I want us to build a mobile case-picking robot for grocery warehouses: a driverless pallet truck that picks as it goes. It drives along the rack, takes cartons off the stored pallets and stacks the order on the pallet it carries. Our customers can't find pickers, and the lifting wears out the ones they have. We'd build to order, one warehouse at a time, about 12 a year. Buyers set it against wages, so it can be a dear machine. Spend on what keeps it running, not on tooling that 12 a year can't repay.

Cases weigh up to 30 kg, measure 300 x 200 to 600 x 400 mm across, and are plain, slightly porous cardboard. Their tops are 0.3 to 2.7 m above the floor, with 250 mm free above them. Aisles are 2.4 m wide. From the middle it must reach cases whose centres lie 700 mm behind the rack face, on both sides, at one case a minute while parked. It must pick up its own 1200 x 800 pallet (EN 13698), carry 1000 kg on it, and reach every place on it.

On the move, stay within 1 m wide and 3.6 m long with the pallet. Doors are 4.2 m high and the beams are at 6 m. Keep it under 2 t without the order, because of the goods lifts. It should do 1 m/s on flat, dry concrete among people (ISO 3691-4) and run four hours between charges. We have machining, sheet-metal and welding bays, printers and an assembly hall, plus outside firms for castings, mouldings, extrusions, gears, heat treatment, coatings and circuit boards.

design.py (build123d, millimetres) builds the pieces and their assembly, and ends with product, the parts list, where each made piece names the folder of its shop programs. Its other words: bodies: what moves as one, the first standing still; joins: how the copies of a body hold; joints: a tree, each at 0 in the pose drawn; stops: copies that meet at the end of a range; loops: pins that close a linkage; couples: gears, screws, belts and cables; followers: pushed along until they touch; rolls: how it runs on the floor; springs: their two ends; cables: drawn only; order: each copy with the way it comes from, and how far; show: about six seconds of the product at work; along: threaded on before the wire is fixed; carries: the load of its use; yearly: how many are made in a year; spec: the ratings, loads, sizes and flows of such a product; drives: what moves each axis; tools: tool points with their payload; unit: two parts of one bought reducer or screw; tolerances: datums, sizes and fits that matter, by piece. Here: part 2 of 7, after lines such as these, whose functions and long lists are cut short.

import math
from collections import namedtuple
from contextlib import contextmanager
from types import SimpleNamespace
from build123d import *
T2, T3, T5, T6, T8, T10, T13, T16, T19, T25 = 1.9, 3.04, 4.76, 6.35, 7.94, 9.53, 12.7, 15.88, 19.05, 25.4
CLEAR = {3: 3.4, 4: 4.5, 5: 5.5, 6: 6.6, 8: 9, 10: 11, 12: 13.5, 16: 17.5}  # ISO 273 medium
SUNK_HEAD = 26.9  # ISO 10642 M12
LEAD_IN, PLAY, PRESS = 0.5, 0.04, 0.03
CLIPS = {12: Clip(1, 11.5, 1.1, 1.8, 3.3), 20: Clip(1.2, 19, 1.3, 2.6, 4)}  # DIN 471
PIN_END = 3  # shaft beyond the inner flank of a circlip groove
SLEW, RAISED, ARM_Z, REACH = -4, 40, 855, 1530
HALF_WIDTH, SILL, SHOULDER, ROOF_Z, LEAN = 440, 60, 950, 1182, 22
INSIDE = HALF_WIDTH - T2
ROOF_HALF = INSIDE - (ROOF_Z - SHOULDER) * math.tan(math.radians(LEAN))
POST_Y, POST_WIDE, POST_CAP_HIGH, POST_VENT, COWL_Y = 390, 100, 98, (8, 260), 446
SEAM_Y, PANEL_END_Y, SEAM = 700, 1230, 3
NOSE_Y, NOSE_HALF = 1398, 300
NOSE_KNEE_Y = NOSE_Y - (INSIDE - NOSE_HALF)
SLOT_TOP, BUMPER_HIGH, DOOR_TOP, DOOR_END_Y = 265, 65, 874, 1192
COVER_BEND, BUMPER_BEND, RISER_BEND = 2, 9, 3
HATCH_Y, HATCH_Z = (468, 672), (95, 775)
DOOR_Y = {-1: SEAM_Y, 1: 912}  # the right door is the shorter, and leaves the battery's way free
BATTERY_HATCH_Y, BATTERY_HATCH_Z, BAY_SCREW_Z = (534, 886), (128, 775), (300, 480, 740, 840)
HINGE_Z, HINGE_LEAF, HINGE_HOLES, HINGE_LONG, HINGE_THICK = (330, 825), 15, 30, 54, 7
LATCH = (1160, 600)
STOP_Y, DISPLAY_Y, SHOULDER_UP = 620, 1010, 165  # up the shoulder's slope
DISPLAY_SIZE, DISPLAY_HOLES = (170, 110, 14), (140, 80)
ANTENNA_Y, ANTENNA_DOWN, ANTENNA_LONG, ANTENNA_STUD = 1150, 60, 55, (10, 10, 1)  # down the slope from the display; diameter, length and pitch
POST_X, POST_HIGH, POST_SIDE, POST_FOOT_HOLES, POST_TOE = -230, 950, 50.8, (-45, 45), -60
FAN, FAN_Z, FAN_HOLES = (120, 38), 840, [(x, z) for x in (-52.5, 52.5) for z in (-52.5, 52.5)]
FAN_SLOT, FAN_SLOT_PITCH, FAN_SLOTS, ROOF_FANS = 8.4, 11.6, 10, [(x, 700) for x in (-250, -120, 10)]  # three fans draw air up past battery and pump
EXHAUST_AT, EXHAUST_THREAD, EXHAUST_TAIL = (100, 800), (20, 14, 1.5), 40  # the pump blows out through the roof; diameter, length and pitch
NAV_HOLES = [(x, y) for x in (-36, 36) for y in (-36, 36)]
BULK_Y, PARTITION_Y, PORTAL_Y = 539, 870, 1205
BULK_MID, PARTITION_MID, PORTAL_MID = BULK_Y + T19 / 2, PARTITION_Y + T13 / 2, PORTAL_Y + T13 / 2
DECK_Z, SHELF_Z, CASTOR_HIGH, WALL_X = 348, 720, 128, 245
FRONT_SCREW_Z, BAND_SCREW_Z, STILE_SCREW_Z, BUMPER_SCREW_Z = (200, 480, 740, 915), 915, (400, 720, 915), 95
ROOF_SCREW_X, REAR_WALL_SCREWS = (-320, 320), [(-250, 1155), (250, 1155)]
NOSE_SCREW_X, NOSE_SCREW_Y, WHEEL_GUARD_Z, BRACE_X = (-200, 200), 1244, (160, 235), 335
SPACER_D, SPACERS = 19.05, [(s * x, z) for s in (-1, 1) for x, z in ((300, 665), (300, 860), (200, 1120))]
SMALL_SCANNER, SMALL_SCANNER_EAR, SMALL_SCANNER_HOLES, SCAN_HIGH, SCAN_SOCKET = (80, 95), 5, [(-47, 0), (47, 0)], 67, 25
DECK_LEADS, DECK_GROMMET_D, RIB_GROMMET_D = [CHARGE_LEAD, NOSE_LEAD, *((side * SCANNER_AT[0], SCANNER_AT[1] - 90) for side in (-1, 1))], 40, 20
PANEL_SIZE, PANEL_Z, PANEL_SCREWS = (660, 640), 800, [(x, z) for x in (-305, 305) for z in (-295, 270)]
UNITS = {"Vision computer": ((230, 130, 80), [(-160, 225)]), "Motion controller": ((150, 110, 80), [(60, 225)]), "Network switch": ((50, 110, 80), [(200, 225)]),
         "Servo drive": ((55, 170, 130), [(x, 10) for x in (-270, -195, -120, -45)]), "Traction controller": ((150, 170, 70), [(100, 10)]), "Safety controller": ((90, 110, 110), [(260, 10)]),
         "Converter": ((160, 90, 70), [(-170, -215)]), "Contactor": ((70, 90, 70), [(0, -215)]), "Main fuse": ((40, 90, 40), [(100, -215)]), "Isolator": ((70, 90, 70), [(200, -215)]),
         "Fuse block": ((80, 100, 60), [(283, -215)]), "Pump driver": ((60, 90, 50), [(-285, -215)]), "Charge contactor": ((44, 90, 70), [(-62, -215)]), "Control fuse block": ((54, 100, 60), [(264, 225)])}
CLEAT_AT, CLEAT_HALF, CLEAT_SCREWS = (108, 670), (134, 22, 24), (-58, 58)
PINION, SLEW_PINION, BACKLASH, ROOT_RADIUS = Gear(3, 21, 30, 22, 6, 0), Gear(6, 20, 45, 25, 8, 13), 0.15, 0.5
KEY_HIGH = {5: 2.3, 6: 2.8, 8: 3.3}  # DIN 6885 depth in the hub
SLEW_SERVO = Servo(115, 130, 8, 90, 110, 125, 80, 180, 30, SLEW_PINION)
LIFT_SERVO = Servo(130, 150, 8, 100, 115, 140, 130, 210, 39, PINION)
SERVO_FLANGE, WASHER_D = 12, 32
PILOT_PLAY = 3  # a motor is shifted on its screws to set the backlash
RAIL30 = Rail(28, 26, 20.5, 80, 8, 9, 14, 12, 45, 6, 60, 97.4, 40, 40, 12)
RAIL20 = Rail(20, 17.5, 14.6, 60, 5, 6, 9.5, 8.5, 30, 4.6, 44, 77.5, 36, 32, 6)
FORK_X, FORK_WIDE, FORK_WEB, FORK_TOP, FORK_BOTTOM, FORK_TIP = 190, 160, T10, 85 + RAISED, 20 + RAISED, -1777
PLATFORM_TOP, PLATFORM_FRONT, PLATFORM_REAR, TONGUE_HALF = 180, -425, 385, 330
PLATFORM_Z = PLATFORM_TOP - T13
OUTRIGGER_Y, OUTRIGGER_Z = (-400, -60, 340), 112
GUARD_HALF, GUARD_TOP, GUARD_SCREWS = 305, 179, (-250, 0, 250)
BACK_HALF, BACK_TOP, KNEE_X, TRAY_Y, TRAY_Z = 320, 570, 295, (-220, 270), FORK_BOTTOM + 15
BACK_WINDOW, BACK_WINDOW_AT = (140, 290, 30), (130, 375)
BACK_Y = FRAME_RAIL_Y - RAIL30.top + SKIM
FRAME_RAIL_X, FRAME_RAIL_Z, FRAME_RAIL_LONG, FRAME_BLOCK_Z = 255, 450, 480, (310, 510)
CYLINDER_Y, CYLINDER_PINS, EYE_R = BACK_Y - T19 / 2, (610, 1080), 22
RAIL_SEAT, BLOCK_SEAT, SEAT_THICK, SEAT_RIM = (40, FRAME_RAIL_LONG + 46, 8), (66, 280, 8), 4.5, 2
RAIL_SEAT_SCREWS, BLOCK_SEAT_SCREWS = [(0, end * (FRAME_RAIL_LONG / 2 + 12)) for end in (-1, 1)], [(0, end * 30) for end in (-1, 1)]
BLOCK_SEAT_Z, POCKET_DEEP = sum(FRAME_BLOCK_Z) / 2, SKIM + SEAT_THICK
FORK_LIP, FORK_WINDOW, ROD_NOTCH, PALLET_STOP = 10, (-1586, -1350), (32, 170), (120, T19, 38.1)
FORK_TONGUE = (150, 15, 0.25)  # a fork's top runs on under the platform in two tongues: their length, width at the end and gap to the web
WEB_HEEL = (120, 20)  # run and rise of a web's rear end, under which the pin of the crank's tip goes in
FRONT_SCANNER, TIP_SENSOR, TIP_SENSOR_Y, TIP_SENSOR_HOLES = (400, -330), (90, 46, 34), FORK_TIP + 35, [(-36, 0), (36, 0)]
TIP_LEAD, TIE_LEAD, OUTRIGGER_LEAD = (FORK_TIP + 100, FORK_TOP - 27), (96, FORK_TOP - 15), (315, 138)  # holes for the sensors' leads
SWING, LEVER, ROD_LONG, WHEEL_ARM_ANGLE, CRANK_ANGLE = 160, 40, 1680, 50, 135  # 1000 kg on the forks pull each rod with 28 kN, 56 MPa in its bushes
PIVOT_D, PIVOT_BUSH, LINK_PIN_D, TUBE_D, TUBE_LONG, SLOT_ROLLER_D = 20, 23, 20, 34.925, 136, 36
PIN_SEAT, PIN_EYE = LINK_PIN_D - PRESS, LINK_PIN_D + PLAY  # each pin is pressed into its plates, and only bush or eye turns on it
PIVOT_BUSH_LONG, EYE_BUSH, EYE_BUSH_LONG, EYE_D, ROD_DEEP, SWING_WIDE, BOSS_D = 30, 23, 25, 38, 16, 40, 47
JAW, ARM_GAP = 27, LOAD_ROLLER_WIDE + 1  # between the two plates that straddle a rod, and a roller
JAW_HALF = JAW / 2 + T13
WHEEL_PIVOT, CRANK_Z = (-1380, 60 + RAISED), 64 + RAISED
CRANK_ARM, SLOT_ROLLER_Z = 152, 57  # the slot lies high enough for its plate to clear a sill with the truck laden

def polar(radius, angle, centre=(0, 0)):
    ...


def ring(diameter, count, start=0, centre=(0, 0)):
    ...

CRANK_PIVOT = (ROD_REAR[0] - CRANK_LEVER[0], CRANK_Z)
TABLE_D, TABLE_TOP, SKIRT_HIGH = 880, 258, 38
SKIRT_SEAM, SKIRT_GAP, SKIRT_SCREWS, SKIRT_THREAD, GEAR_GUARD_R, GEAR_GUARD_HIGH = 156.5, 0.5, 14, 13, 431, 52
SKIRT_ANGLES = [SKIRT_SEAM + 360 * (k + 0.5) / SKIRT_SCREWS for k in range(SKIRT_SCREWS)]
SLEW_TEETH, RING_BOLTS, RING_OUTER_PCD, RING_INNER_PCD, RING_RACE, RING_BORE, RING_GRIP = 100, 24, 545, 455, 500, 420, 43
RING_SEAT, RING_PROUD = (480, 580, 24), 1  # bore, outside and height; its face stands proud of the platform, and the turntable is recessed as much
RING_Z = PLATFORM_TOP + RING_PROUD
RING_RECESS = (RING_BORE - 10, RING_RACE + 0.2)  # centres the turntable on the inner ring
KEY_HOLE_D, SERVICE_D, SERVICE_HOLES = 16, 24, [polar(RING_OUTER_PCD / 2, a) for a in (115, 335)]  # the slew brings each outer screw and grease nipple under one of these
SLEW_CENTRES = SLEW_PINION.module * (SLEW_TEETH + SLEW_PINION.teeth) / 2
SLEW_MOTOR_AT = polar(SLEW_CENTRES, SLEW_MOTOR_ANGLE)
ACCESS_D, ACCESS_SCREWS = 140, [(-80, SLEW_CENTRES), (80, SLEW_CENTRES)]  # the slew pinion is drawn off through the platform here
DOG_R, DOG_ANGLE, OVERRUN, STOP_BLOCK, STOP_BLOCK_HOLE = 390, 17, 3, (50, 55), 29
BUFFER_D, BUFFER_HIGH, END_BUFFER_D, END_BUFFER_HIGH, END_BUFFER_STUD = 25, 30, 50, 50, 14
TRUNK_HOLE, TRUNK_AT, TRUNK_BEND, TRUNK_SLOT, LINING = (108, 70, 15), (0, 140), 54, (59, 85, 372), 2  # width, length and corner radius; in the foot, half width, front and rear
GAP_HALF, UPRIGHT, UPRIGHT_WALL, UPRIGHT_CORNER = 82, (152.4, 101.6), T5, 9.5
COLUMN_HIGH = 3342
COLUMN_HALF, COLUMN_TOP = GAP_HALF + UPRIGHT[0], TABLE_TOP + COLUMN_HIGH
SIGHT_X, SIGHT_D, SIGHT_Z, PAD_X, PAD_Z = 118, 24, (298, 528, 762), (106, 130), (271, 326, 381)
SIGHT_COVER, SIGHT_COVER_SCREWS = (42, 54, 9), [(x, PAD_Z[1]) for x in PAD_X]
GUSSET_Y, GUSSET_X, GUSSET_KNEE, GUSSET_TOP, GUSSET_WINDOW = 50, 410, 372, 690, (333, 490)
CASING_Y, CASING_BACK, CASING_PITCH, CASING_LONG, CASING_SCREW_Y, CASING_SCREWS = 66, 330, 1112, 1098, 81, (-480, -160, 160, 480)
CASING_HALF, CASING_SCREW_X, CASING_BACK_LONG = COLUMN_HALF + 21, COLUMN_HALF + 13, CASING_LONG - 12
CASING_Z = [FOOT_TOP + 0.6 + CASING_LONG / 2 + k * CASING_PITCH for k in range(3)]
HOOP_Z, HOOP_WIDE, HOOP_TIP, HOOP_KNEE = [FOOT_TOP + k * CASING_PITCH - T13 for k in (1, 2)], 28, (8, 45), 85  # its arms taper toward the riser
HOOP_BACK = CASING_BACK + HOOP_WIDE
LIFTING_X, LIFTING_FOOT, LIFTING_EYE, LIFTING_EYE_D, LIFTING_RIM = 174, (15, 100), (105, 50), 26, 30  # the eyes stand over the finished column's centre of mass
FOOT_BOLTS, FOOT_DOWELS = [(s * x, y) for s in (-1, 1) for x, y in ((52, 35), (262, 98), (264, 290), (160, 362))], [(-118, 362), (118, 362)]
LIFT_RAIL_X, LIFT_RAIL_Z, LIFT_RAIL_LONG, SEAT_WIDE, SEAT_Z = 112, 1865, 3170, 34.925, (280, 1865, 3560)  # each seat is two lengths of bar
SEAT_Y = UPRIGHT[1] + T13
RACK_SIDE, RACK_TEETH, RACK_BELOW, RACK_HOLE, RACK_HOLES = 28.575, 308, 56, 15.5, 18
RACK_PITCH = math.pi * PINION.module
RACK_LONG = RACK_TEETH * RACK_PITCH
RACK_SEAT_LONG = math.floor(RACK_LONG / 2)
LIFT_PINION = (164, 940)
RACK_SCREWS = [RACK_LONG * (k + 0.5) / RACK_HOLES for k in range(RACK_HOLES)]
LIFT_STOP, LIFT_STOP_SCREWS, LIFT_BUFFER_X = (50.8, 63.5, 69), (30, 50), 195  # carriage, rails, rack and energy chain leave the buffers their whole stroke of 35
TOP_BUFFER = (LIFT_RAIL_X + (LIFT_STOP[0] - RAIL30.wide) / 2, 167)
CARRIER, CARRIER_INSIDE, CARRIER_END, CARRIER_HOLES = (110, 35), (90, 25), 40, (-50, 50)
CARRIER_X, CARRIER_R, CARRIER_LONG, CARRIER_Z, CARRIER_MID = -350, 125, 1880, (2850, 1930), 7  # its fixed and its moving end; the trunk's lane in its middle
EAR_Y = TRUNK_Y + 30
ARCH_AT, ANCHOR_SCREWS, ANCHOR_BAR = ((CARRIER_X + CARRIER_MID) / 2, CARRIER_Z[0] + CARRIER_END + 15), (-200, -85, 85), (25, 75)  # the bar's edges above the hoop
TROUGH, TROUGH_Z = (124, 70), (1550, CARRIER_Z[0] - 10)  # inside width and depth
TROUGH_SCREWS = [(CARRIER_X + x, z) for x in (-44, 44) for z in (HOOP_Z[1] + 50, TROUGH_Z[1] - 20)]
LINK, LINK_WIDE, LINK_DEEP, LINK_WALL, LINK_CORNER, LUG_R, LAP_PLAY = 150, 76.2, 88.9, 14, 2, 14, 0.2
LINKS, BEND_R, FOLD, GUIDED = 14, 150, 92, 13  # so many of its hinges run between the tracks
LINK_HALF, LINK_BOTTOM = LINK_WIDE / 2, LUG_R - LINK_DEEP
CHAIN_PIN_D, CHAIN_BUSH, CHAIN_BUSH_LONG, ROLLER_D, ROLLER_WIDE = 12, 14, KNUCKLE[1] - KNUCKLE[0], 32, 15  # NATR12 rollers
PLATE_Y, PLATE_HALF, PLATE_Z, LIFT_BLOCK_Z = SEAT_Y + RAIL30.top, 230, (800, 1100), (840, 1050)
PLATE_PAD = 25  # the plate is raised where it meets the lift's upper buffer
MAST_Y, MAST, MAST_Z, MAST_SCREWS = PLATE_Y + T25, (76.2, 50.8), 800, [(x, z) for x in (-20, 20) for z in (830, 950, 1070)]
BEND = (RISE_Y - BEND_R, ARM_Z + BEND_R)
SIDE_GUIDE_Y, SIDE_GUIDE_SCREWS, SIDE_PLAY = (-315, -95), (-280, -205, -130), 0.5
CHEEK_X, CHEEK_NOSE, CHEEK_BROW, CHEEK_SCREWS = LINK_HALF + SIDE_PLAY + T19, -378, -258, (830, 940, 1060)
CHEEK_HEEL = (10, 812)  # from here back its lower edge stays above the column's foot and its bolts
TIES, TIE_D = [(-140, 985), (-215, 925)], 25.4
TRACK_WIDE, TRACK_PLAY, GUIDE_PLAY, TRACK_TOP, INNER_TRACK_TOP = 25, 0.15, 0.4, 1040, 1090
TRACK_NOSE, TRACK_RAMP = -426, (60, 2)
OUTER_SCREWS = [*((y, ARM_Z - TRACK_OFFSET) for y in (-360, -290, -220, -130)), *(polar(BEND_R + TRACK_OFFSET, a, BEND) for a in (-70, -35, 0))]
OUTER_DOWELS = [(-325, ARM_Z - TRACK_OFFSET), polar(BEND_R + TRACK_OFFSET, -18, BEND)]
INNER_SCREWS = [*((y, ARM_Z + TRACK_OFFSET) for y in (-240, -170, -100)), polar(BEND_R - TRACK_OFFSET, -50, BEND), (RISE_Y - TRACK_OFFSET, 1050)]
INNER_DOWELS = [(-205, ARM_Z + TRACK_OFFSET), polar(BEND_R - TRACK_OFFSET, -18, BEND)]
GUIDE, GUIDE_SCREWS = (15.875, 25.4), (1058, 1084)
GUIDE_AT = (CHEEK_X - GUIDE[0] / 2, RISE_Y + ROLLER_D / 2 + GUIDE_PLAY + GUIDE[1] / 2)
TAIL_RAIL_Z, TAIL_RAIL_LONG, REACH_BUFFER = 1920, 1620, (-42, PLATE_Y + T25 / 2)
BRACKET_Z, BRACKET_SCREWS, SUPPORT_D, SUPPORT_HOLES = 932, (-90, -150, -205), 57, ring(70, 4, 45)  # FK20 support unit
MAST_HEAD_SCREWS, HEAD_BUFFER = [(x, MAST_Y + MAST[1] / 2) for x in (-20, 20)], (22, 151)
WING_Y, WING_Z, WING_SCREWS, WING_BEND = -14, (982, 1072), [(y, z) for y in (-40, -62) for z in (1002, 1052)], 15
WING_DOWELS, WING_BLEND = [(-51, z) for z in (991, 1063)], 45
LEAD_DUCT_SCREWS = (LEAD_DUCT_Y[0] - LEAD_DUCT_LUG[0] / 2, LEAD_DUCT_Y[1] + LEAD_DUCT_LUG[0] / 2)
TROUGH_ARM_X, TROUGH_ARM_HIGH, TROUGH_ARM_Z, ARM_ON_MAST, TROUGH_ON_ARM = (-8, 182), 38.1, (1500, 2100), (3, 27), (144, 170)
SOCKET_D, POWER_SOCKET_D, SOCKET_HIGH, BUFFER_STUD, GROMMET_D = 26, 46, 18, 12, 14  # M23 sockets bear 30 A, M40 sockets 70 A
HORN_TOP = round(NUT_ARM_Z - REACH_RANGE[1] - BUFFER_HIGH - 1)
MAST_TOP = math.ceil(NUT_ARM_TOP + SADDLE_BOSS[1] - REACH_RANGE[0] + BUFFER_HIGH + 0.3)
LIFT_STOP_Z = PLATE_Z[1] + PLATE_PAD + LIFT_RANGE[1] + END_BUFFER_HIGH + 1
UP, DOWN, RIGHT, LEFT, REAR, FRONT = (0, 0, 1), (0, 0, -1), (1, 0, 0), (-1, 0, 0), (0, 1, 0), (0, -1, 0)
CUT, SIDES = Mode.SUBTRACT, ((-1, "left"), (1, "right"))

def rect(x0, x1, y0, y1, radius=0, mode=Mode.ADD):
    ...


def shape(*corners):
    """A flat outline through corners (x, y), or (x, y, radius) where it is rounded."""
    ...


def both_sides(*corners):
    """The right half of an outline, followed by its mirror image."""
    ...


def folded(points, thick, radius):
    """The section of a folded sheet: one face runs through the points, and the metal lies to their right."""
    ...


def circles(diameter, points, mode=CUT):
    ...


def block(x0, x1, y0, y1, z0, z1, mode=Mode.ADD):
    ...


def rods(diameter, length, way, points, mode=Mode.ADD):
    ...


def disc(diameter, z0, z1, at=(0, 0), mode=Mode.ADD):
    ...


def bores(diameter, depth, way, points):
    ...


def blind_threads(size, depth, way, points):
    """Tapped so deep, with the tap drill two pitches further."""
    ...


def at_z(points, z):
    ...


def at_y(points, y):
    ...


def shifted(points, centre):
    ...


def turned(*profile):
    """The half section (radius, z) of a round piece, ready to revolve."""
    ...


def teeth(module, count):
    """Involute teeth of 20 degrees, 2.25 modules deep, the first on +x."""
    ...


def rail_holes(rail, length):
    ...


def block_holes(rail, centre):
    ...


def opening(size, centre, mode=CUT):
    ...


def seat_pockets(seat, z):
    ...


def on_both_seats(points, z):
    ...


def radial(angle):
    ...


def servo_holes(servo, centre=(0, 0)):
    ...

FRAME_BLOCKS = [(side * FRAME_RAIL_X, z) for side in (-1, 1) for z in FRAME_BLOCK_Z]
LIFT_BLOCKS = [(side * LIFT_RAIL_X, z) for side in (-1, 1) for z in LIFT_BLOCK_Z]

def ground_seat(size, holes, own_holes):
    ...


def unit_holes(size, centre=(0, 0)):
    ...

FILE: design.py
def make_electrical_panel():
    with BuildPart() as panel:
        with BuildSketch():
            RectangleRounded(*PANEL_SIZE, 10)
            circles(CLEAR[6], PANEL_SCREWS)
            circles(5, [hole for size, spots in UNITS.values() for spot in spots for hole in unit_holes(size, spot)])
        extrude(amount=T6)
    return panel.part


# ======================================== power unit: covers ========================================
def shoulder(side, y):
    """A place on the outside of a sloping shoulder: x along the truck, z outward."""
    way = Vector(side * math.cos(math.radians(LEAN)), 0, math.sin(math.radians(LEAN)))
    x, z = polar(SHOULDER_UP, 90 + LEAN, (INSIDE, SHOULDER))
    return Location(Plane(origin=Vector(side * x, y, z) + way * T2, x_dir=REAR, z_dir=way))


ANTENNA_PLACE = shoulder(-1, ANTENNA_Y) * Pos(0, ANTENNA_DOWN)


def side_skin(side, bottom, y0):
    points = [(side * INSIDE, bottom), (side * INSIDE, SHOULDER), (side * (ROOF_HALF + 0.5), ROOF_Z - 0.5 / math.tan(math.radians(LEAN)))]
    return Plane.XZ.offset(-y0) * folded(points[::side], T2, COVER_BEND)


def hinge_holes(side, leaf):
    """Leaf -1 lies on the front panel, leaf 1 on the door."""
    return [(DOOR_Y[side] + SEAM / 2 + leaf * HINGE_LEAF, z + end * HINGE_HOLES / 2) for z in HINGE_Z for end in (-1, 1)]


def front_panel(side):
    with BuildPart() as panel:
        extrude(side_skin(side, SILL + 5, COWL_Y + T2 + 0.5), amount=SEAM_Y - COWL_Y - T2 - 0.5, dir=REAR)
        if side < 0:
            block(-INSIDE, -HALF_WIDTH, BULK_Y + 35, HATCH_Y[1] - 18, HATCH_Z[0] + 25, HATCH_Z[1] - 25, CUT)  # shows the battery
        else:  # reaches round the battery's way to the door
            block(INSIDE, HALF_WIDTH, SEAM_Y, DOOR_Y[side], SLOT_TOP, DOOR_TOP)
            block(INSIDE, HALF_WIDTH, BULK_Y + T19, PARTITION_Y, SILL + BUMPER_HIGH, SHELF_Z, CUT)
            bores(CLEAR[6], T2, RIGHT, [(INSIDE, PARTITION_MID, z) for z in BAY_SCREW_Z])
        bores(CLEAR[6], T2, (side, 0, 0), [(side * INSIDE, BULK_MID, z) for z in FRONT_SCREW_Z])
        bores(CLEAR[5], T2, (side, 0, 0), [(side * INSIDE, y, z) for y, z in hinge_holes(side, -1)])
        with Locations(shoulder(side, STOP_Y)):
            Hole(22.3 / 2, T2 + 1)  # IEC 60947-5-1 D22
    return panel.part


def make_left_front_panel():
    return front_panel(-1)


def make_right_front_panel():
    return front_panel(1)


def rear_panel(side):
    with BuildPart() as panel:
        extrude(side_skin(side, SLOT_TOP, SEAM_Y + SEAM), amount=PANEL_END_Y - SEAM_Y - SEAM, dir=REAR)
        block(side * INSIDE, side * HALF_WIDTH, SEAM_Y, DOOR_END_Y + SEAM, SLOT_TOP, DOOR_TOP + SEAM, CUT)
        bores(CLEAR[6], T2, (side, 0, 0), [(side * INSIDE, PARTITION_MID, BAND_SCREW_Z), *((side * INSIDE, PORTAL_MID, z) for z in STILE_SCREW_Z)])
        if side < 0:  # the display, its lead and the antenna
            with Locations(shoulder(side, DISPLAY_Y)):
                Hole(15, T2 + 1)
                with GridLocations(*DISPLAY_HOLES, 2, 2):
                    Hole(CLEAR[5] / 2, T2 + 1)
            with Locations(ANTENNA_PLACE):
                Hole(ANTENNA_STUD[0] / 2 + 0.25, T2 + 1)
    return panel.part


def make_left_rear_panel():
    return rear_panel(-1)


def make_right_rear_panel():
    return rear_panel(1)


def door(side):
    with BuildPart() as leaf:
        with BuildSketch():
            rect(DOOR_Y[side] + SEAM, DOOR_END_Y, SLOT_TOP, DOOR_TOP, 3)
            circles(CLEAR[5], hinge_holes(side, 1))
            with BuildSketch(mode=CUT), Locations(LATCH):  # the usual cut-out of a quarter-turn latch
                Circle(22.5 / 2)
                Rectangle(20.2, 20.2, mode=Mode.INTERSECT)
        extrude(amount=T2)
    return leaf.part


def make_door():
    return door(-1)


def make_right_door():
    return door(1)


HATCH_SCREWS = [(BULK_MID, z) for z in FRONT_SCREW_Z[:-1]]
BATTERY_HATCH_SCREWS = HATCH_SCREWS + [(PARTITION_MID, z) for z in BAY_SCREW_Z[:-1]]


def make_hatch():
    with BuildPart() as hatch:
        with BuildSketch():
            rect(*HATCH_Y, *HATCH_Z, 10)
            circles(CLEAR[6], HATCH_SCREWS)
        extrude(amount=T2)
    return hatch.part


def make_battery_hatch():
    with BuildPart() as hatch:
        with BuildSketch():
            rect(*BATTERY_HATCH_Y, *BATTERY_HATCH_Z, 10)
            circles(CLEAR[6], BATTERY_HATCH_SCREWS)
        extrude(amount=T2)
    return hatch.part


CAP_SCREWS = [(side * (HALF_WIDTH - POST_WIDE / 2), SHOULDER + 25) for side in (-1, 1)]


def make_front_cover():
    with BuildPart() as cover:
        with BuildSketch():
            add(shape(*both_sides((HALF_WIDTH, SILL + 5), (HALF_WIDTH, SHOULDER), (ROOF_HALF + T2, ROOF_Z))))
            rect(-TONGUE_HALF - 5, TONGUE_HALF + 5, 0, BACK_TOP + 60, 20, CUT)  # the load frame rises in here
            circles(CLEAR[6], SPACERS)
            circles(CLEAR[4], CAP_SCREWS)
        extrude(amount=T2)
    return cover.part


def make_corner_post():
    half, deep = POST_WIDE / 2 - T2, COWL_Y - POST_Y - T2
    with BuildPart() as post:
        extrude(folded([(-half, 0), (-half, -deep), (half, -deep), (half, 0)], T2, COVER_BEND), amount=SHOULDER - SILL - 5)
        bores(POST_VENT[0], T2, REAR, [(0, POST_Y - COWL_Y, POST_VENT[1] - SILL - 5)])
    return post.part


def make_post_cap():
    half, deep = POST_WIDE / 2, COWL_Y - POST_Y
    with BuildPart() as cap:
        for wall, mode in ((0, Mode.ADD), (3, CUT)):
            with BuildSketch(Plane.XY.offset(-0.1 if wall else 0)):
                rect(wall - half, half - wall, wall - deep, -wall)
            with BuildSketch(Plane.XY.offset(POST_CAP_HIGH - wall)):
                rect(wall - 18, 18 - wall, wall - 30, -wall)
            loft(ruled=True, mode=mode)
        rods(11, 14, FRONT, [(0, 0, CAP_SCREWS[0][1] - SHOULDER)])
        bores(3.3, 13, FRONT, [(0, 0, CAP_SCREWS[0][1] - SHOULDER)])
    return cap.part


def fan_grille(centre):
    """Slots over the whole of a fan's mouth, 7600 mm2 in all, and its four screw holes."""
    for y in ((k - (FAN_SLOTS - 1) / 2) * FAN_SLOT_PITCH for k in range(FAN_SLOTS)):
        with Locations((centre[0], centre[1] + y)):
            SlotOverall(round(2 * math.sqrt((FAN[0] / 2 - 2) ** 2 - y ** 2)), FAN_SLOT)
    circles(CLEAR[4], shifted(FAN_HOLES, centre), Mode.ADD)


def nose_line(front):
    return both_sides((INSIDE, front), (INSIDE, NOSE_KNEE_Y), (NOSE_HALF, NOSE_Y))


def make_nose_cover():
    with BuildPart() as nose:
        extrude(Pos(0, 0, SLOT_TOP) * folded(nose_line(PANEL_END_Y + SEAM), T2, COVER_BEND), amount=SHOULDER - SLOT_TOP)
        bores(CLEAR[6], T2, REAR, [(x, NOSE_Y, DECK_Z + T19 / 2) for x in NOSE_SCREW_X])
        for side in (-1, 1):
            bores(CLEAR[6], T2, (side, 0, 0), [(side * INSIDE, NOSE_SCREW_Y, DECK_Z + T19 / 2)])
        with BuildSketch(Plane.XZ.offset(-NOSE_Y)):
            with Locations((0, 450)), GridLocations(130, 22, 3, 5):  # air in
                SlotOverall(110, 8)
            fan_grille((0, FAN_Z))  # air out
        extrude(amount=-T2, mode=CUT)
    return nose.part


NOSE_STOP = (0, 1320)


def make_nose_lid():
    wall = PORTAL_Y + T13
    with BuildPart() as lid:
        extrude(Plane.YZ * folded([(wall + T2, ROOF_Z), (wall + T2, SHOULDER + T2), (NOSE_Y + T2, SHOULDER + T2)], T2, COVER_BEND), amount=INSIDE - 6, both=True)
        for side in (-1, 1):
            extrude(shape((side * HALF_WIDTH, NOSE_KNEE_Y + 0.8), (side * HALF_WIDTH, NOSE_Y + 9), (side * (NOSE_HALF - 6.3), NOSE_Y + 9)), amount=ROOF_Z, mode=CUT)
            extrude(Plane.XZ.offset(-wall) * shape((side * (INSIDE - 6), SHOULDER + 15), (side * HALF_WIDTH, ROOF_Z), (side * ROOF_HALF, ROOF_Z)), amount=T2, dir=REAR, mode=CUT)
        bores(CLEAR[6], T2, REAR, [(x, wall, z) for x, z in REAR_WALL_SCREWS])
        bores(22.3, T2, UP, [(*NOSE_STOP, SHOULDER)])
    return lid.part


ROOF_SCREWS = [(x, y) for x in ROOF_SCREW_X for y in (BULK_MID, PARTITION_MID, PORTAL_MID)]
POST_SCREWS = [(x, y) for x in POST_FOOT_HOLES for y in (0, POST_TOE)]
POST_LEAD, ROOF_LEAD = (POST_X, PARTITION_MID + 15), (-300, 1120)


def make_roof():
    with BuildPart() as roof:
        with BuildSketch():
            rect(-ROOF_HALF - 4, ROOF_HALF + 4, COWL_Y, PANEL_END_Y, 4)
            circles(CLEAR[6], ROOF_SCREWS + shifted(POST_SCREWS, (POST_X, PARTITION_MID)))
            circles(GROMMET_D, [POST_LEAD, ROOF_LEAD])
            circles(EXHAUST_THREAD[0] + 0.5, [EXHAUST_AT])
        extrude(amount=T3)
        with BuildSketch():
            for centre in ROOF_FANS:
                fan_grille(centre)
        extrude(amount=T3, mode=CUT)
    return roof.part


def make_bumper():
    with BuildPart() as bumper:
        extrude(folded(nose_line(SEAM_Y + SEAM), T5, BUMPER_BEND), amount=BUMPER_HIGH)
        bores(CLEAR[6], T5, REAR, [(side * (WALL_X + T13 / 2), NOSE_Y, BUMPER_SCREW_Z - SILL) for side in (-1, 1)])
        for side in (-1, 1):
            bores(CLEAR[6], T5, (side, 0, 0), [(side * INSIDE, PARTITION_MID, BUMPER_SCREW_Z - SILL)])
    return bumper.part


def make_sensor_post():
    with BuildPart() as post:
        with BuildSketch():
            RectangleRounded(POST_SIDE, POST_SIDE, 6)
            RectangleRounded(POST_SIDE - 6, POST_SIDE - 6, 3, mode=CUT)
        extrude(amount=POST_HIGH)
    return post.part


def make_sensor_post_foot():
    with BuildPart() as foot:
        with BuildSketch():
            rect(-60, 60, POST_TOE - 15, 40, 8)
            circles(CLEAR[6], POST_SCREWS)
            circles(GROMMET_D + 3, [(0, POST_LEAD[1] - PARTITION_MID)])
        extrude(amount=T6)
    return foot.part


def make_sensor_post_top():
    with BuildPart() as top:
        with BuildSketch():
            RectangleRounded(96, 96, 10)
            circles(CLEAR[6], NAV_HOLES)
            circles(30, [(0, 0)])
        extrude(amount=T6)
    return top.part


# ======================================== load frame ========================================
def make_platform():
    with BuildPart() as platform:
        with BuildSketch():
            add(shape(*both_sides((HALF_WIDTH, PLATFORM_FRONT, 35), (HALF_WIDTH, PLATFORM_REAR, 5), (TONGUE_HALF, PLATFORM_REAR, 8), (TONGUE_HALF, BACK_Y))))
            circles(RING_SEAT[1] + 0.25, [(0, 0)])
            circles(20, [(side * 345, -290) for side in (-1, 1)])  # for lifting eyes
            circles(ACCESS_D, [(0, SLEW_CENTRES)])
            rect(-40, 40, 0, SLEW_CENTRES, mode=CUT)
            circles(6, ACCESS_SCREWS)
        extrude(amount=T13)
        blind_threads(6, 13, REAR, [(x, PLATFORM_FRONT, T13 / 2) for x in GUARD_SCREWS])
        blind_threads(6, 8.5, UP, [(side * FRONT_SCANNER[0], FRONT_SCANNER[1] + y, 0) for side in (-1, 1) for y, _ in SMALL_SCANNER_HOLES])
    return platform.part


def make_ring_seat():
    """Let into the platform and the webs; faced and tapped for the slewing ring after welding."""
    bore, outside, high = RING_SEAT
    with BuildPart() as seat:
        with BuildSketch():
            Circle(outside / 2)
            circles(bore, [(0, 0)])
            circles(12, ring(RING_OUTER_PCD, RING_BOLTS, SLEW))
        extrude(amount=high)
    return seat.part


def make_access_cover():
    with BuildPart() as cover:
        with BuildSketch():
            circles(ACCESS_D + 40, [(0, SLEW_CENTRES)], Mode.ADD)
            rect(-ACCESS_D, ACCESS_D, 0, RING_SEAT[1] / 2 + 1, mode=CUT)
            circles(CLEAR[6], ACCESS_SCREWS)
        extrude(amount=T3)
    return cover.part


WEB_X, RING_SEAT_Z = (FORK_X - FORK_WIDE / 2, FORK_X + FORK_WIDE / 2 - FORK_WEB), RING_Z - RING_SEAT[2]


def fork_web(x):
    """The web that stands so far from the middle; it is notched for the ring seat."""
    top, notch = FORK_TOP - T10, math.ceil(math.sqrt((RING_SEAT[1] / 2) ** 2 - x ** 2))
    with BuildPart() as web:
        with BuildSketch():
            add(shape((FORK_TIP + 40, top), (FORK_TIP + 40, top - 38, 10), (FORK_TIP + 160, FORK_BOTTOM, 50), (BACK_Y - WEB_HEEL[0], FORK_BOTTOM, 50), (BACK_Y, FORK_BOTTOM + WEB_HEEL[1], 10),
                      (BACK_Y, PLATFORM_Z), (PLATFORM_FRONT, PLATFORM_Z), (PLATFORM_FRONT, top)))
            rect(-notch, notch, RING_SEAT_Z, PLATFORM_Z, mode=CUT)
            circles(PIVOT_D - PRESS, [WHEEL_PIVOT, CRANK_PIVOT])
            if x < FORK_X:
                circles(14, [TIP_LEAD])
        extrude(amount=FORK_WEB)
    return web.part


def make_fork_web():
    return fork_web(WEB_X[0])


def make_outer_fork_web():
    return fork_web(WEB_X[1])


def make_fork_top():
    """Its tongues are welded to the webs from below, with 6 mm fillets. The tip sensor's lead runs under the lip at its inner side."""
    inner, outer, (long, end, gap) = -FORK_WIDE / 2 - FORK_LIP, FORK_WIDE / 2, FORK_TONGUE
    edge = outer - FORK_WEB - gap
    with BuildPart() as top:
        with BuildSketch():
            add(shape((outer, PLATFORM_FRONT), (outer, FORK_TIP, 38), (inner, FORK_TIP, 38), (inner, PLATFORM_FRONT)))
            for side in (-1, 1):
                add(shape((side * edge, PLATFORM_FRONT), (side * edge, PLATFORM_FRONT + long), (side * (edge - end), PLATFORM_FRONT + long, 5), (side * ROD_NOTCH[0] / 2, PLATFORM_FRONT)))
            rect(FORK_WEB - outer, outer - FORK_WEB, *FORK_WINDOW, 10, CUT)  # roller and arm fold up into this
            opening((ROD_NOTCH[0], 2 * ROD_NOTCH[1], 10), (0, PLATFORM_FRONT))  # clears the pull rod
            circles(5, shifted(TIP_SENSOR_HOLES, (0, TIP_SENSOR_Y)))
        extrude(amount=T10)
    return top.part


def make_pallet_stop():
    wide, thick, high = PALLET_STOP
    with BuildPart() as stop:
        block(-wide / 2, wide / 2, 0, thick, 0, high)
    return stop.part


def make_outrigger():
    root = FORK_X + FORK_WIDE / 2
    with BuildPart() as rib:
        with BuildSketch():
            add(shape((root, OUTRIGGER_Z), (HALF_WIDTH - 8, OUTRIGGER_Z, 12), (HALF_WIDTH - 8, PLATFORM_Z), (root, PLATFORM_Z)))
            rect(root, RING_SEAT[1] / 2, RING_SEAT_Z - 1, PLATFORM_Z, mode=CUT)  # clears the ring seat
            circles(RIB_GROMMET_D, [OUTRIGGER_LEAD])
        extrude(amount=T19)
    return rib.part


def make_fork_tie():
    with BuildPart() as tie:
        with BuildSketch():
            rect(FORK_WIDE / 2 - FORK_X, FORK_X - FORK_WIDE / 2, FORK_BOTTOM + 15, PLATFORM_Z)
            circles(12, [(side * TIE_LEAD[0], TIE_LEAD[1]) for side in (-1, 1)])
        extrude(amount=T19)
    return tie.part


def make_trunk_tray():
    with BuildPart() as tray:
        with BuildSketch():
            rect(FORK_WIDE / 2 - FORK_X, FORK_X - FORK_WIDE / 2, *TRAY_Y)
        extrude(amount=T3)
    return tray.part


def rolled_strip(radius, high, sweep):
    revolve(turned((radius, 0), (radius + T3, 0), (radius + T3, high), (radius, high)), Axis.Z, sweep)


GEAR_GUARD_SWEEP = 359.8  # the rest is left for the weld


def make_gear_guard():
    """Stands inside the skirt, round the slew gears and their stops."""
    with BuildPart() as guard:
        rolled_strip(GEAR_GUARD_R, GEAR_GUARD_HIGH, GEAR_GUARD_SWEEP)
    return guard.part


def make_back_plate():
    with BuildPart() as plate:
        with BuildSketch():
            add(shape(*both_sides((BACK_HALF, PLATFORM_TOP), (BACK_HALF, BACK_TOP, 15), (40, BACK_TOP, 15), (22, CYLINDER_PINS[0] + EYE_R, 4))))
            circles(CLEAR[8], [hole for centre in FRAME_BLOCKS for hole in block_holes(RAIL30, centre)])
            circles(5, on_both_seats(BLOCK_SEAT_SCREWS, BLOCK_SEAT_Z))
            circles(PIN_SEAT, [(0, CYLINDER_PINS[0])])
            for side in (-1, 1):
                opening(BACK_WINDOW, (side * BACK_WINDOW_AT[0], BACK_WINDOW_AT[1]))
        extrude(amount=T19)
        with BuildSketch():
            seat_pockets(BLOCK_SEAT, BLOCK_SEAT_Z)
        extrude(amount=POCKET_DEEP, mode=CUT)
    return plate.part


def make_frame_block_seat():
    return ground_seat(BLOCK_SEAT, [hole for z in FRAME_BLOCK_Z for hole in block_holes(RAIL30, (0, z - BLOCK_SEAT_Z))], BLOCK_SEAT_SCREWS)


def make_knee():
    with BuildPart() as knee:
        extrude(shape((0, 0), (-100, 0), (-100, 20), (-15, 340), (0, 340)), amount=T13)
    return knee.part


def make_pallet_guard():
    with BuildPart() as guard:
        with BuildSketch():
            rect(-GUARD_HALF, GUARD_HALF, FORK_TOP + 1, GUARD_TOP, 4)
            circles(CLEAR[6], [(x, PLATFORM_Z + T13 / 2) for x in GUARD_SCREWS])
        extrude(amount=T3)
    return guard.part


def swing_plate(*arms):
    """Welded to a pivot tube at the origin; each arm is given by its tip and width."""
    with BuildPart() as plate:
        with BuildSketch():
            Circle(BOSS_D / 2)
            for (x, y), wide in arms:
                SlotCenterPoint((x / 2, y / 2), (x, y), wide)
            circles(TUBE_D + 0.25, [(0, 0)])
            circles(PIN_SEAT, [tip for tip, _ in arms])
        extrude(amount=T13)
    return plate.part


def make_wheel_arm_plate():
    return swing_plate(((SWING, 0), SWING_WIDE))


def make_lever_plate():
    return swing_plate((polar(LEVER, WHEEL_ARM_ANGLE), EYE_D))


def make_crank_plate():
    return swing_plate(((CRANK_ARM, 0), BOSS_D - 3), (polar(LEVER, CRANK_ANGLE), EYE_D))

TUBE_MOUTH = [(PIVOT_BUSH / 2 + LEAD_IN, TUBE_LONG / 2), (PIVOT_BUSH / 2, TUBE_LONG / 2 - LEAD_IN)]


def make_pivot_tube():
    half = [(TUBE_D / 2, TUBE_LONG / 2), *TUBE_MOUTH]
    with BuildPart() as tube:
        revolve(turned(*half, *((r, -z) for r, z in half[::-1])), Axis.Z)
    return tube.part


def make_pull_rod():
    eyes = [(0, 0), (ROD_LONG, 0)]
    with BuildPart() as rod:
        with BuildSketch() as outline:
            rect(0, ROD_LONG, -ROD_DEEP / 2, ROD_DEEP / 2)
            circles(EYE_D, eyes, Mode.ADD)
            fillet([v for v in outline.vertices() if abs(abs(v.Y) - ROD_DEEP / 2) < 0.01], 20)
            circles(EYE_BUSH, eyes)
        extrude(amount=T25)
    return rod.part


def pin_profile(diameter, grip):
    """Half of a ground pin's outline (radius, z); grip is the room between its two circlips."""
    r, clip, z = diameter / 2, CLIPS[diameter], grip / 2
    return [(r, z), (clip.groove / 2, z), (clip.groove / 2, z + clip.slot), (r, z + clip.slot), (r, z + PIN_END - LEAD_IN), (r - LEAD_IN, z + PIN_END), (0, z + PIN_END)]


def pin(diameter, grip):
    half = pin_profile(diameter, grip)
    with BuildPart() as shaft:
        revolve(turned(*half, *((r, -z) for r, z in half[::-1])), Axis.Z)
    return shaft.part


PIVOT_GRIP, LINK_GRIP, AXLE_GRIP, CHAIN_GRIP = FORK_WIDE + 0.4, 2 * JAW_HALF + 0.4, ARM_GAP + 2 * T13 + 0.4, LINK_WIDE + 2 * ROLLER_WIDE + 0.9


def make_pivot_pin():
    return pin(PIVOT_D, PIVOT_GRIP)


def make_link_pin():
    return pin(LINK_PIN_D, LINK_GRIP)


def make_load_axle():
    return pin(LINK_PIN_D, AXLE_GRIP)


def make_slot_roller():
    r, bore, end = SLOT_ROLLER_D / 2, EYE_BUSH / 2, JAW / 2 - 0.25
    with BuildPart() as roller:
        half = [(r, end - LEAD_IN), (r - LEAD_IN, end), (bore, end)]
        revolve(turned(*half, *((x, -z) for x, z in half[::-1])), Axis.Z)
    return roller.part


# ======================================== turntable and gears ========================================
def make_turntable():
    with BuildPart() as table:
        with BuildSketch():
            Circle(TABLE_D / 2)
            opening(TRUNK_HOLE, TRUNK_AT)
            circles(SLEW_SERVO.pilot + PILOT_PLAY, [SLEW_MOTOR_AT])
            circles(SLEW_SERVO.screw, servo_holes(SLEW_SERVO, SLEW_MOTOR_AT))
            circles(16, FOOT_BOLTS)
            circles(10, FOOT_DOWELS)
            circles(SERVICE_D, SERVICE_HOLES)
        extrude(amount=T19)
        with BuildSketch():
            Circle(RING_RECESS[1] / 2)
            circles(RING_RECESS[0], [(0, 0)])
        extrude(amount=RING_PROUD, mode=CUT)
        with Locations(*at_z(ring(RING_INNER_PCD, RING_BOLTS), T19)):
            CounterSinkHole(CLEAR[12] / 2, SUNK_HEAD / 2, counter_sink_angle=90)
        for angle in SKIRT_ANGLES:
            blind_threads(6, SKIRT_THREAD, radial(angle + 180), [(*polar(TABLE_D / 2, angle), T19 / 2)])
    return table.part


SKIRT_START, SKIRT_SWEEP = SKIRT_SEAM + SKIRT_GAP / 2, 180 - SKIRT_GAP
SKIRT_HOLES = [angle - SKIRT_START for angle in SKIRT_ANGLES[:SKIRT_SCREWS // 2]]


def make_skirt_half():
    with BuildPart() as skirt:
        rolled_strip(TABLE_D / 2, SKIRT_HIGH, SKIRT_SWEEP)
        for angle in SKIRT_HOLES:
            bores(CLEAR[6], 2 * T3, radial(angle), [(*polar(TABLE_D / 2 - 1, angle), SKIRT_HIGH - T19 / 2)])
    return skirt.part


def make_stop_block():
    with BuildPart() as stop:
        with BuildSketch():
            rect(-STOP_BLOCK[0] / 2, STOP_BLOCK[0] / 2, 0, STOP_BLOCK[1])
            circles(10, [(0, STOP_BLOCK_HOLE)])
        extrude(amount=T16)
    return stop.part


def pinion(gear):
    with BuildPart() as wheel:
        extrude(teeth(gear.module, gear.teeth), amount=gear.wide)
        with Locations((0, 0, gear.wide)):
            CounterSinkHole(gear.bore / 2, gear.bore / 2 + LEAD_IN, counter_sink_angle=90)
        block(0, gear.bore / 2 + KEY_HIGH[gear.key], -gear.key / 2, gear.key / 2, 0, gear.wide, CUT)
        if gear.sunk:
            disc(WASHER_D + 4, 0, gear.sunk, mode=CUT)
    return wheel.part


def make_pinion():
    return pinion(PINION)


def make_slew_pinion():
    return pinion(SLEW_PINION)


def make_end_washer():
    with BuildPart() as washer:
        with BuildSketch():
            Circle(WASHER_D / 2)
            circles(CLEAR[8], [(0, 0)])
        extrude(amount=T3)
    return washer.part


def make_rack():
    """Along x, with its pitch line on the x axis and its teeth toward +y."""
    m, slope = PINION.module, math.tan(math.radians(20))
    half = RACK_PITCH / 4 - BACKLASH / 2
    tooth = [(-half - 1.25 * m * slope, -1.25 * m), (-half + m * slope, m), (half - m * slope, m), (half + 1.25 * m * slope, -1.25 * m)]
    edge = [((k + 0.5) * RACK_PITCH + x, y) for k in range(RACK_TEETH) for x, y in tooth]
    with BuildPart() as rack:
        with BuildSketch():
            add(shape((0, m - RACK_SIDE), (0, -1.25 * m), *edge, (RACK_LONG, -1.25 * m), (RACK_LONG, m - RACK_SIDE)))
            circles(CLEAR[6], [(x, -RACK_HOLE) for x in RACK_SCREWS])
        extrude(amount=RACK_SIDE)
    return rack.part


# ======================================== column ========================================
def upright(side):
    """Stands on the origin, with its front face at y = -depth / 2."""
    wide, deep = UPRIGHT
    middle = GAP_HALF + wide / 2
    with BuildPart() as tube:
        with BuildSketch():
            RectangleRounded(wide, deep, UPRIGHT_CORNER)
            RectangleRounded(wide - 2 * UPRIGHT_WALL, deep - 2 * UPRIGHT_WALL, UPRIGHT_CORNER - UPRIGHT_WALL, mode=CUT)
        extrude(amount=COLUMN_HIGH)
        bores(SIGHT_D, 8, REAR, [(side * (SIGHT_X - middle), -deep / 2, z - TABLE_TOP) for z in SIGHT_Z])
        bores(8, 8, REAR, [(side * (x - middle), -deep / 2, z - TABLE_TOP) for x in PAD_X for z in PAD_Z])
        bores(4, 8, (-side, 0, 0), [(side * wide / 2, CASING_SCREW_Y - deep / 2, z + dz - TABLE_TOP) for z in CASING_Z for dz in CASING_SCREWS])
    return tube.part


def make_left_upright():
    return upright(-1)


def make_right_upright():
    return upright(1)


def make_sight_cover():
    """Over the right upright's lowest hole."""
    with BuildPart() as cover:
        with BuildSketch():
            opening(SIGHT_COVER, (SIGHT_X, SIGHT_Z[0] + SIGHT_D / 2), Mode.ADD)
            circles(CLEAR[8], SIGHT_COVER_SCREWS)
        extrude(amount=T2)
    return cover.part


def rail_seat(low, high):
    """Welded on by its back at z = T13; milled after welding, which leaves a shoulder for the rail."""
    holes = [LIFT_RAIL_Z + z for z in rail_holes(RAIL30, LIFT_RAIL_LONG)] + [LIFT_STOP_Z + z for z in LIFT_STOP_SCREWS]
    with BuildPart() as seat:
        block(-SEAT_WIDE / 2, SEAT_WIDE / 2, low, high, T13 - T16, T13)
        block(-RAIL30.wide / 2, SEAT_WIDE, low, high, T13 - T16, 0, CUT)
        bores(8, T13, UP, [(0, z, 0) for z in holes if low < z < high])
    return seat.part


def make_rail_seat():
    return rail_seat(*SEAT_Z[:2])


def make_upper_rail_seat():
    return rail_seat(*SEAT_Z[1:])


def make_rack_seat():
    with BuildPart() as seat:
        with BuildSketch():
            rect(0, RACK_SEAT_LONG, -T25 / 2, T25 / 2)
            circles(6, [(x, 0) for x in RACK_SCREWS if x < RACK_SEAT_LONG])
        extrude(amount=T13)
    return seat.part


def gusset(window):
    with BuildPart() as plate:
        with BuildSketch():
            add(shape((COLUMN_HALF, TABLE_TOP), (GUSSET_X, TABLE_TOP), (GUSSET_X, GUSSET_KNEE, 40), (COLUMN_HALF + 14, GUSSET_TOP - 30), (COLUMN_HALF, GUSSET_TOP)))
            if window:  # shows the slew motor
                add(shape((COLUMN_HALF, TABLE_TOP), (window[0], TABLE_TOP), (*window, 10), (COLUMN_HALF, window[1])), mode=CUT)
        extrude(amount=T13)
    return plate.part


def make_left_gusset():
    return gusset((GUSSET_WINDOW[0] - 12, GUSSET_WINDOW[1] - 10))


def make_right_gusset():
    return gusset(None)


def make_column_foot():
    with BuildPart() as foot:
        with BuildSketch():
            add(shape(*both_sides((GAP_HALF, 8), (GAP_HALF, UPRIGHT[1]), (COLUMN_HALF, UPRIGHT[1]), (COLUMN_HALF, 70), (290, 70, 10), (290, 128, 10), (COLUMN_HALF + 4, 128, 5), (COLUMN_HALF + 4, 258, 5), (290, 258, 10), (290, 315, 20), (178, 395, 20))))
            rect(-TRUNK_SLOT[0], *TRUNK_SLOT, TRUNK_HOLE[2], CUT)  # the trunk lies in this slot, out of the carriage's way
            circles(CLEAR[16], FOOT_BOLTS)
            circles(10, FOOT_DOWELS)
            circles(10, [(side * LIFT_BUFFER_X, REACH_BUFFER[1]) for side in (-1, 1)])
            circles(SERVICE_D, SERVICE_HOLES[:1])
            circles(KEY_HOLE_D, [at for at in ring(RING_INNER_PCD, RING_BOLTS) if at[1] > UPRIGHT[1]])  # a key reaches the inner ring's screws here
        extrude(amount=T19)
    return foot.part


def hoop_outside():
    """The right half of the outline that hoops and head share, from the arm's tip round to the back."""
    outer = COLUMN_HALF + HOOP_WIDE
    return (COLUMN_HALF + HOOP_TIP[0], HOOP_TIP[1]), (outer, HOOP_KNEE, 20), (outer, HOOP_BACK, 45)


def make_hoop():
    """Ties the uprights together round the back of the carriage; the trunk's cleat sits on its rear edge, and the energy chain's anchor on its fingers."""
    with BuildPart() as tie:
        with BuildSketch():
            add(shape(*both_sides(*hoop_outside())))
            add(shape(*both_sides((COLUMN_HALF, 0), (COLUMN_HALF, CASING_BACK, 3))), mode=CUT)
            for x in ANCHOR_SCREWS:
                rect(x - HOOP_WIDE / 2, x + HOOP_WIDE / 2, CASING_BACK + 10, EAR_Y, 3)
        extrude(amount=T13)
        blind_threads(6, 9, FRONT, [(x, EAR_Y, T13 / 2) for x in ANCHOR_SCREWS])
        blind_threads(6, 12, FRONT, [(x, HOOP_BACK, T13 / 2) for x in CLEAT_SCREWS])
    return tie.part


def make_column_head():
    """Caps the uprights and ties them together; beside the riser it is flush with them."""
    with BuildPart() as head:
        with BuildSketch():
            add(shape(*both_sides((COLUMN_HALF, 0, UPRIGHT_CORNER), (COLUMN_HALF, HOOP_TIP[1]), *hoop_outside())))
            add(shape(*both_sides((GAP_HALF, 0), (GAP_HALF, UPRIGHT[1] + 4), (COLUMN_HALF, UPRIGHT[1] + 4, 3), (COLUMN_HALF, CASING_BACK, 3))), mode=CUT)
        extrude(amount=T13)
    return head.part


def make_lifting_lug():
    """One stands on each upright, for the shackles of a two-leg sling: 2.2 kN in each, 40 MPa with the legs at 30 degrees."""
    front, rear = LIFTING_FOOT
    with BuildPart() as lug:
        with BuildSketch():
            add(shape((front, 0), (rear, 0), polar(LIFTING_RIM, -45, LIFTING_EYE), polar(LIFTING_RIM, 135, LIFTING_EYE), (front, T10)))
            circles(2 * LIFTING_RIM, [LIFTING_EYE], Mode.ADD)
            circles(LIFTING_EYE_D, [LIFTING_EYE])
        extrude(amount=T13)
    return lug.part


def make_carrier_anchor():
    """The trunk is tied to this arch, and the energy chain hangs from its end."""
    (x, z), radius, half = ARCH_AT, CARRIER_MID - ARCH_AT[0], CARRIER[0] / 2 + 3
    low, high = (HOOP_Z[1] + edge for edge in ANCHOR_BAR)
    with BuildPart() as anchor:
        with BuildSketch():
            with Locations(ARCH_AT):
                Circle(radius + half)
                Circle(radius - half, mode=CUT)
            rect(x - 2 * radius, x + 2 * radius, 0, z, mode=CUT)
            for leg in (CARRIER_MID, CARRIER_X):
                rect(leg - half, leg + half, low, z)
            rect(CARRIER_X, ANCHOR_SCREWS[-1] + HOOP_WIDE / 2, low, high)
            for toe in ANCHOR_SCREWS:
                rect(toe - HOOP_WIDE / 2, toe + HOOP_WIDE / 2, HOOP_Z[1] - 4, low)
            circles(60, [polar(radius, a, ARCH_AT) for a in range(0, 151, 30)] + [(leg, z - 10 - 90 * k) for leg in (CARRIER_MID, CARRIER_X) for k in (1, 2, 3)])
            circles(CLEAR[6], [(dx, HOOP_Z[1] + T13 / 2) for dx in ANCHOR_SCREWS])
            circles(5, [(CARRIER_X + dx, CARRIER_Z[0] + CARRIER_END / 2) for dx in CARRIER_HOLES] + TROUGH_SCREWS)
        extrude(amount=T5)
    return anchor.part


def make_carrier_trough():
    """Guides the hanging strand of the energy chain, so that a slew can't swing it against the column."""
    half, deep = TROUGH[0] / 2, TROUGH[1]
    with BuildPart() as trough:
        extrude(Pos(CARRIER_X, EAR_Y - T2, TROUGH_Z[0]) * folded(both_sides((half, -deep), (half, 0)), T2, COVER_BEND), amount=TROUGH_Z[1] - TROUGH_Z[0])
        bores(CLEAR[5], T2, FRONT, at_y(TROUGH_SCREWS, EAR_Y))
    return trough.part


def make_casing():
    """The right side; turned upside down, the left."""
    with BuildPart() as casing:
        extrude(folded([(COLUMN_HALF, CASING_Y), (COLUMN_HALF, CASING_BACK), (CASING_HALF, CASING_BACK)], T2, COVER_BEND), amount=CASING_LONG / 2, both=True)
        bores(CLEAR[4], T2, RIGHT, [(COLUMN_HALF, CASING_SCREW_Y, z) for z in CASING_SCREWS])
        bores(4, T2, FRONT, [(CASING_SCREW_X, CASING_BACK, z) for z in CASING_SCREWS])
    return casing.part


CASING_BACK_SCREWS = [(side * CASING_SCREW_X, z) for side in (-1, 1) for z in CASING_SCREWS]


def make_casing_back():
    """Slides out to the right, in front of the trunk and the anchor, and lays motors and belt bare; no line is undone for it."""
    with BuildPart() as cover:
        with BuildSketch():
            RectangleRounded(2 * CASING_HALF, CASING_BACK_LONG, 3)
            circles(CLEAR[4], CASING_BACK_SCREWS)
        extrude(amount=T2)
    return cover.part


def make_lift_stop():
    with BuildPart() as stop:
        block(-RAIL30.wide / 2, LIFT_STOP[0] - RAIL30.wide / 2, 0, LIFT_STOP[2], 0, LIFT_STOP[1])
        bores(CLEAR[8], LIFT_STOP[2], REAR, [(0, 0, z) for z in LIFT_STOP_SCREWS])
        blind_threads(10, 17, UP, [(TOP_BUFFER[0] - LIFT_RAIL_X, TOP_BUFFER[1] - SEAT_Y, 0)])
    return stop.part


# ======================================== carriage ========================================
def make_carriage_plate():
    horn, (low, high) = REACH_BUFFER[0], PLATE_Z
    pad = [TOP_BUFFER[0] + side * (END_BUFFER_D / 2 + 2) for side in (-1, 1)]
    with BuildPart() as plate:
        with BuildSketch():
            add(shape(*both_sides((PLATE_HALF, low, 8), (PLATE_HALF, high, 20))))
            for x0, x1, top in ((horn - 13, horn + 14, HORN_TOP), (*pad, high + PLATE_PAD)):  # these meet the reach's and the lift's buffers
                add(shape((x0 - 9, high - 1), (x1 + 9, high - 1), (x1 + 9, high), (x1, high, 8), (x1, top), (x0, top), (x0, high, 8), (x0 - 9, high)))
            circles(CLEAR[8], [hole for centre in LIFT_BLOCKS for hole in block_holes(RAIL30, centre)])
            circles(CLEAR[8], [(side * (CHEEK_X + T16 / 2), z) for side in (-1, 1) for z in CHEEK_SCREWS] + [(x, BRACKET_Z + T16 / 2) for x in BRACKET_SCREWS])
            circles(8, MAST_SCREWS + servo_holes(LIFT_SERVO, LIFT_PINION))
            circles(LIFT_SERVO.pilot + PILOT_PLAY, [LIFT_PINION])
        extrude(amount=T25)
        blind_threads(6, 14, FRONT, [(horn, HORN_TOP, T25 / 2)])
    return plate.part


def make_cheek():
    bottom, ledge = ARM_Z + LINK_BOTTOM, ARM_Z - ROLLER_D / 2
    with BuildPart() as cheek:
        with BuildSketch():
            add(shape((CHEEK_HEEL[0] - 50, bottom, 30), (*CHEEK_HEEL, 30), (PLATE_Y, CHEEK_HEEL[1]), (PLATE_Y, PLATE_Z[1]), (-75, PLATE_Z[1], 120), (CHEEK_BROW, 940, 120),
                      (CHEEK_BROW, ledge, 7), (CHEEK_NOSE, ledge, 4), (CHEEK_NOSE, bottom + 30, 10), (CHEEK_NOSE + 60, bottom, 30)))
            circles(CLEAR[6], OUTER_SCREWS + INNER_SCREWS + [(GUIDE_AT[1], z) for z in GUIDE_SCREWS])
            circles(6, WING_SCREWS + WING_DOWELS + OUTER_DOWELS + INNER_DOWELS)
            circles(CLEAR[8], TIES)
            circles(CLEAR[4], [(y, bottom + T19 / 2) for y in SIDE_GUIDE_SCREWS])
            add(shape((130, 835, 12), (130, 905, 8), (60, 835, 8)), mode=CUT)
        extrude(amount=T16)
        blind_threads(8, 18, LEFT, [(PLATE_Y, z, T16 / 2) for z in CHEEK_SCREWS])
        blind_threads(5, 13, FRONT, [(y, PLATE_Z[1], T16 / 2) for y in LEAD_DUCT_SCREWS])
    return cheek.part


def track_section(near, far, nose, top):
    """A strip between two radii about the bend, run out level to the nose and upright to the top."""
    y, z = BEND
    return shape((nose, z - near), (y + near, z - near, near), (y + near, top), (y + far, top), (y + far, z - far, far), (nose, z - far))


OUTER_TRACK = (BEND_R + ROLLER_D / 2, BEND_R + ROLLER_D / 2 + TRACK_WIDE, TRACK_NOSE, TRACK_TOP)
INNER_TRACK = (BEND_R - ROLLER_D / 2 - TRACK_PLAY - TRACK_WIDE, BEND_R - ROLLER_D / 2 - TRACK_PLAY, CHEEK_BROW, INNER_TRACK_TOP)


def make_outer_track():
    """Carries the rollers; a long ramp at its nose takes up the roller that comes in."""
    nose, top = OUTER_TRACK[2], ARM_Z - ROLLER_D / 2
    with BuildPart() as rail:
        with BuildSketch():
            add(track_section(*OUTER_TRACK))
            add(shape((nose, top), (nose, top - TRACK_RAMP[1]), (nose + TRACK_RAMP[0], top)), mode=CUT)
            circles(6, OUTER_SCREWS + OUTER_DOWELS)
        extrude(amount=T16)
    return rail.part


def make_inner_track():
    """Holds the rollers down against the arm's weight."""
    y, z = BEND[0] + INNER_TRACK[1], BEND[1] - INNER_TRACK[1]
    with BuildPart() as rail:
        with BuildSketch():
            add(track_section(*INNER_TRACK))
            add(shape((CHEEK_BROW, z), (CHEEK_BROW, z + 3), (CHEEK_BROW + 12, z)), mode=CUT)
            add(shape((y, INNER_TRACK_TOP), (y - 5, INNER_TRACK_TOP), (y, INNER_TRACK_TOP - 20)), mode=CUT)
            circles(6, INNER_SCREWS + INNER_DOWELS)
        extrude(amount=T16)
    return rail.part


def make_side_guide():
    """Steadies the links sideways as the column slews; its mitred ends lead them in."""
    front, rear = SIDE_GUIDE_Y
    with BuildPart() as guide:
        extrude(shape((T19 / 2, front), (T19 / 2, rear), (-T19 / 2, rear - T19), (-T19 / 2, front + T19)), amount=T19 / 2, both=True)
        blind_threads(4, 11, LEFT, [(T19 / 2, y, 0) for y in SIDE_GUIDE_SCREWS])
    return guide.part


def make_cheek_tie():
    with BuildPart() as tie:
        disc(TIE_D, -CHEEK_X, CHEEK_X)
        for end in (-1, 1):
            blind_threads(8, 18, (0, 0, -end), [(0, 0, end * CHEEK_X)])
    return tie.part


def make_mast():
    with BuildPart() as mast:
        block(-MAST[0] / 2, MAST[0] / 2, 0, MAST[1], MAST_Z, MAST_TOP)
        bores(CLEAR[8], MAST[1], REAR, [(x, 0, z) for x, z in MAST_SCREWS])
        blind_threads(5, 14, REAR, [(0, 0, TAIL_RAIL_Z + z) for z in rail_holes(RAIL20, TAIL_RAIL_LONG)])
        blind_threads(8, 18, DOWN, [(x, y - MAST_Y, MAST_TOP) for x, y in MAST_HEAD_SCREWS])
        blind_threads(6, 14, FRONT, [(x, MAST[1], z) for x in ARM_ON_MAST for z in TROUGH_ARM_Z])
    return mast.part
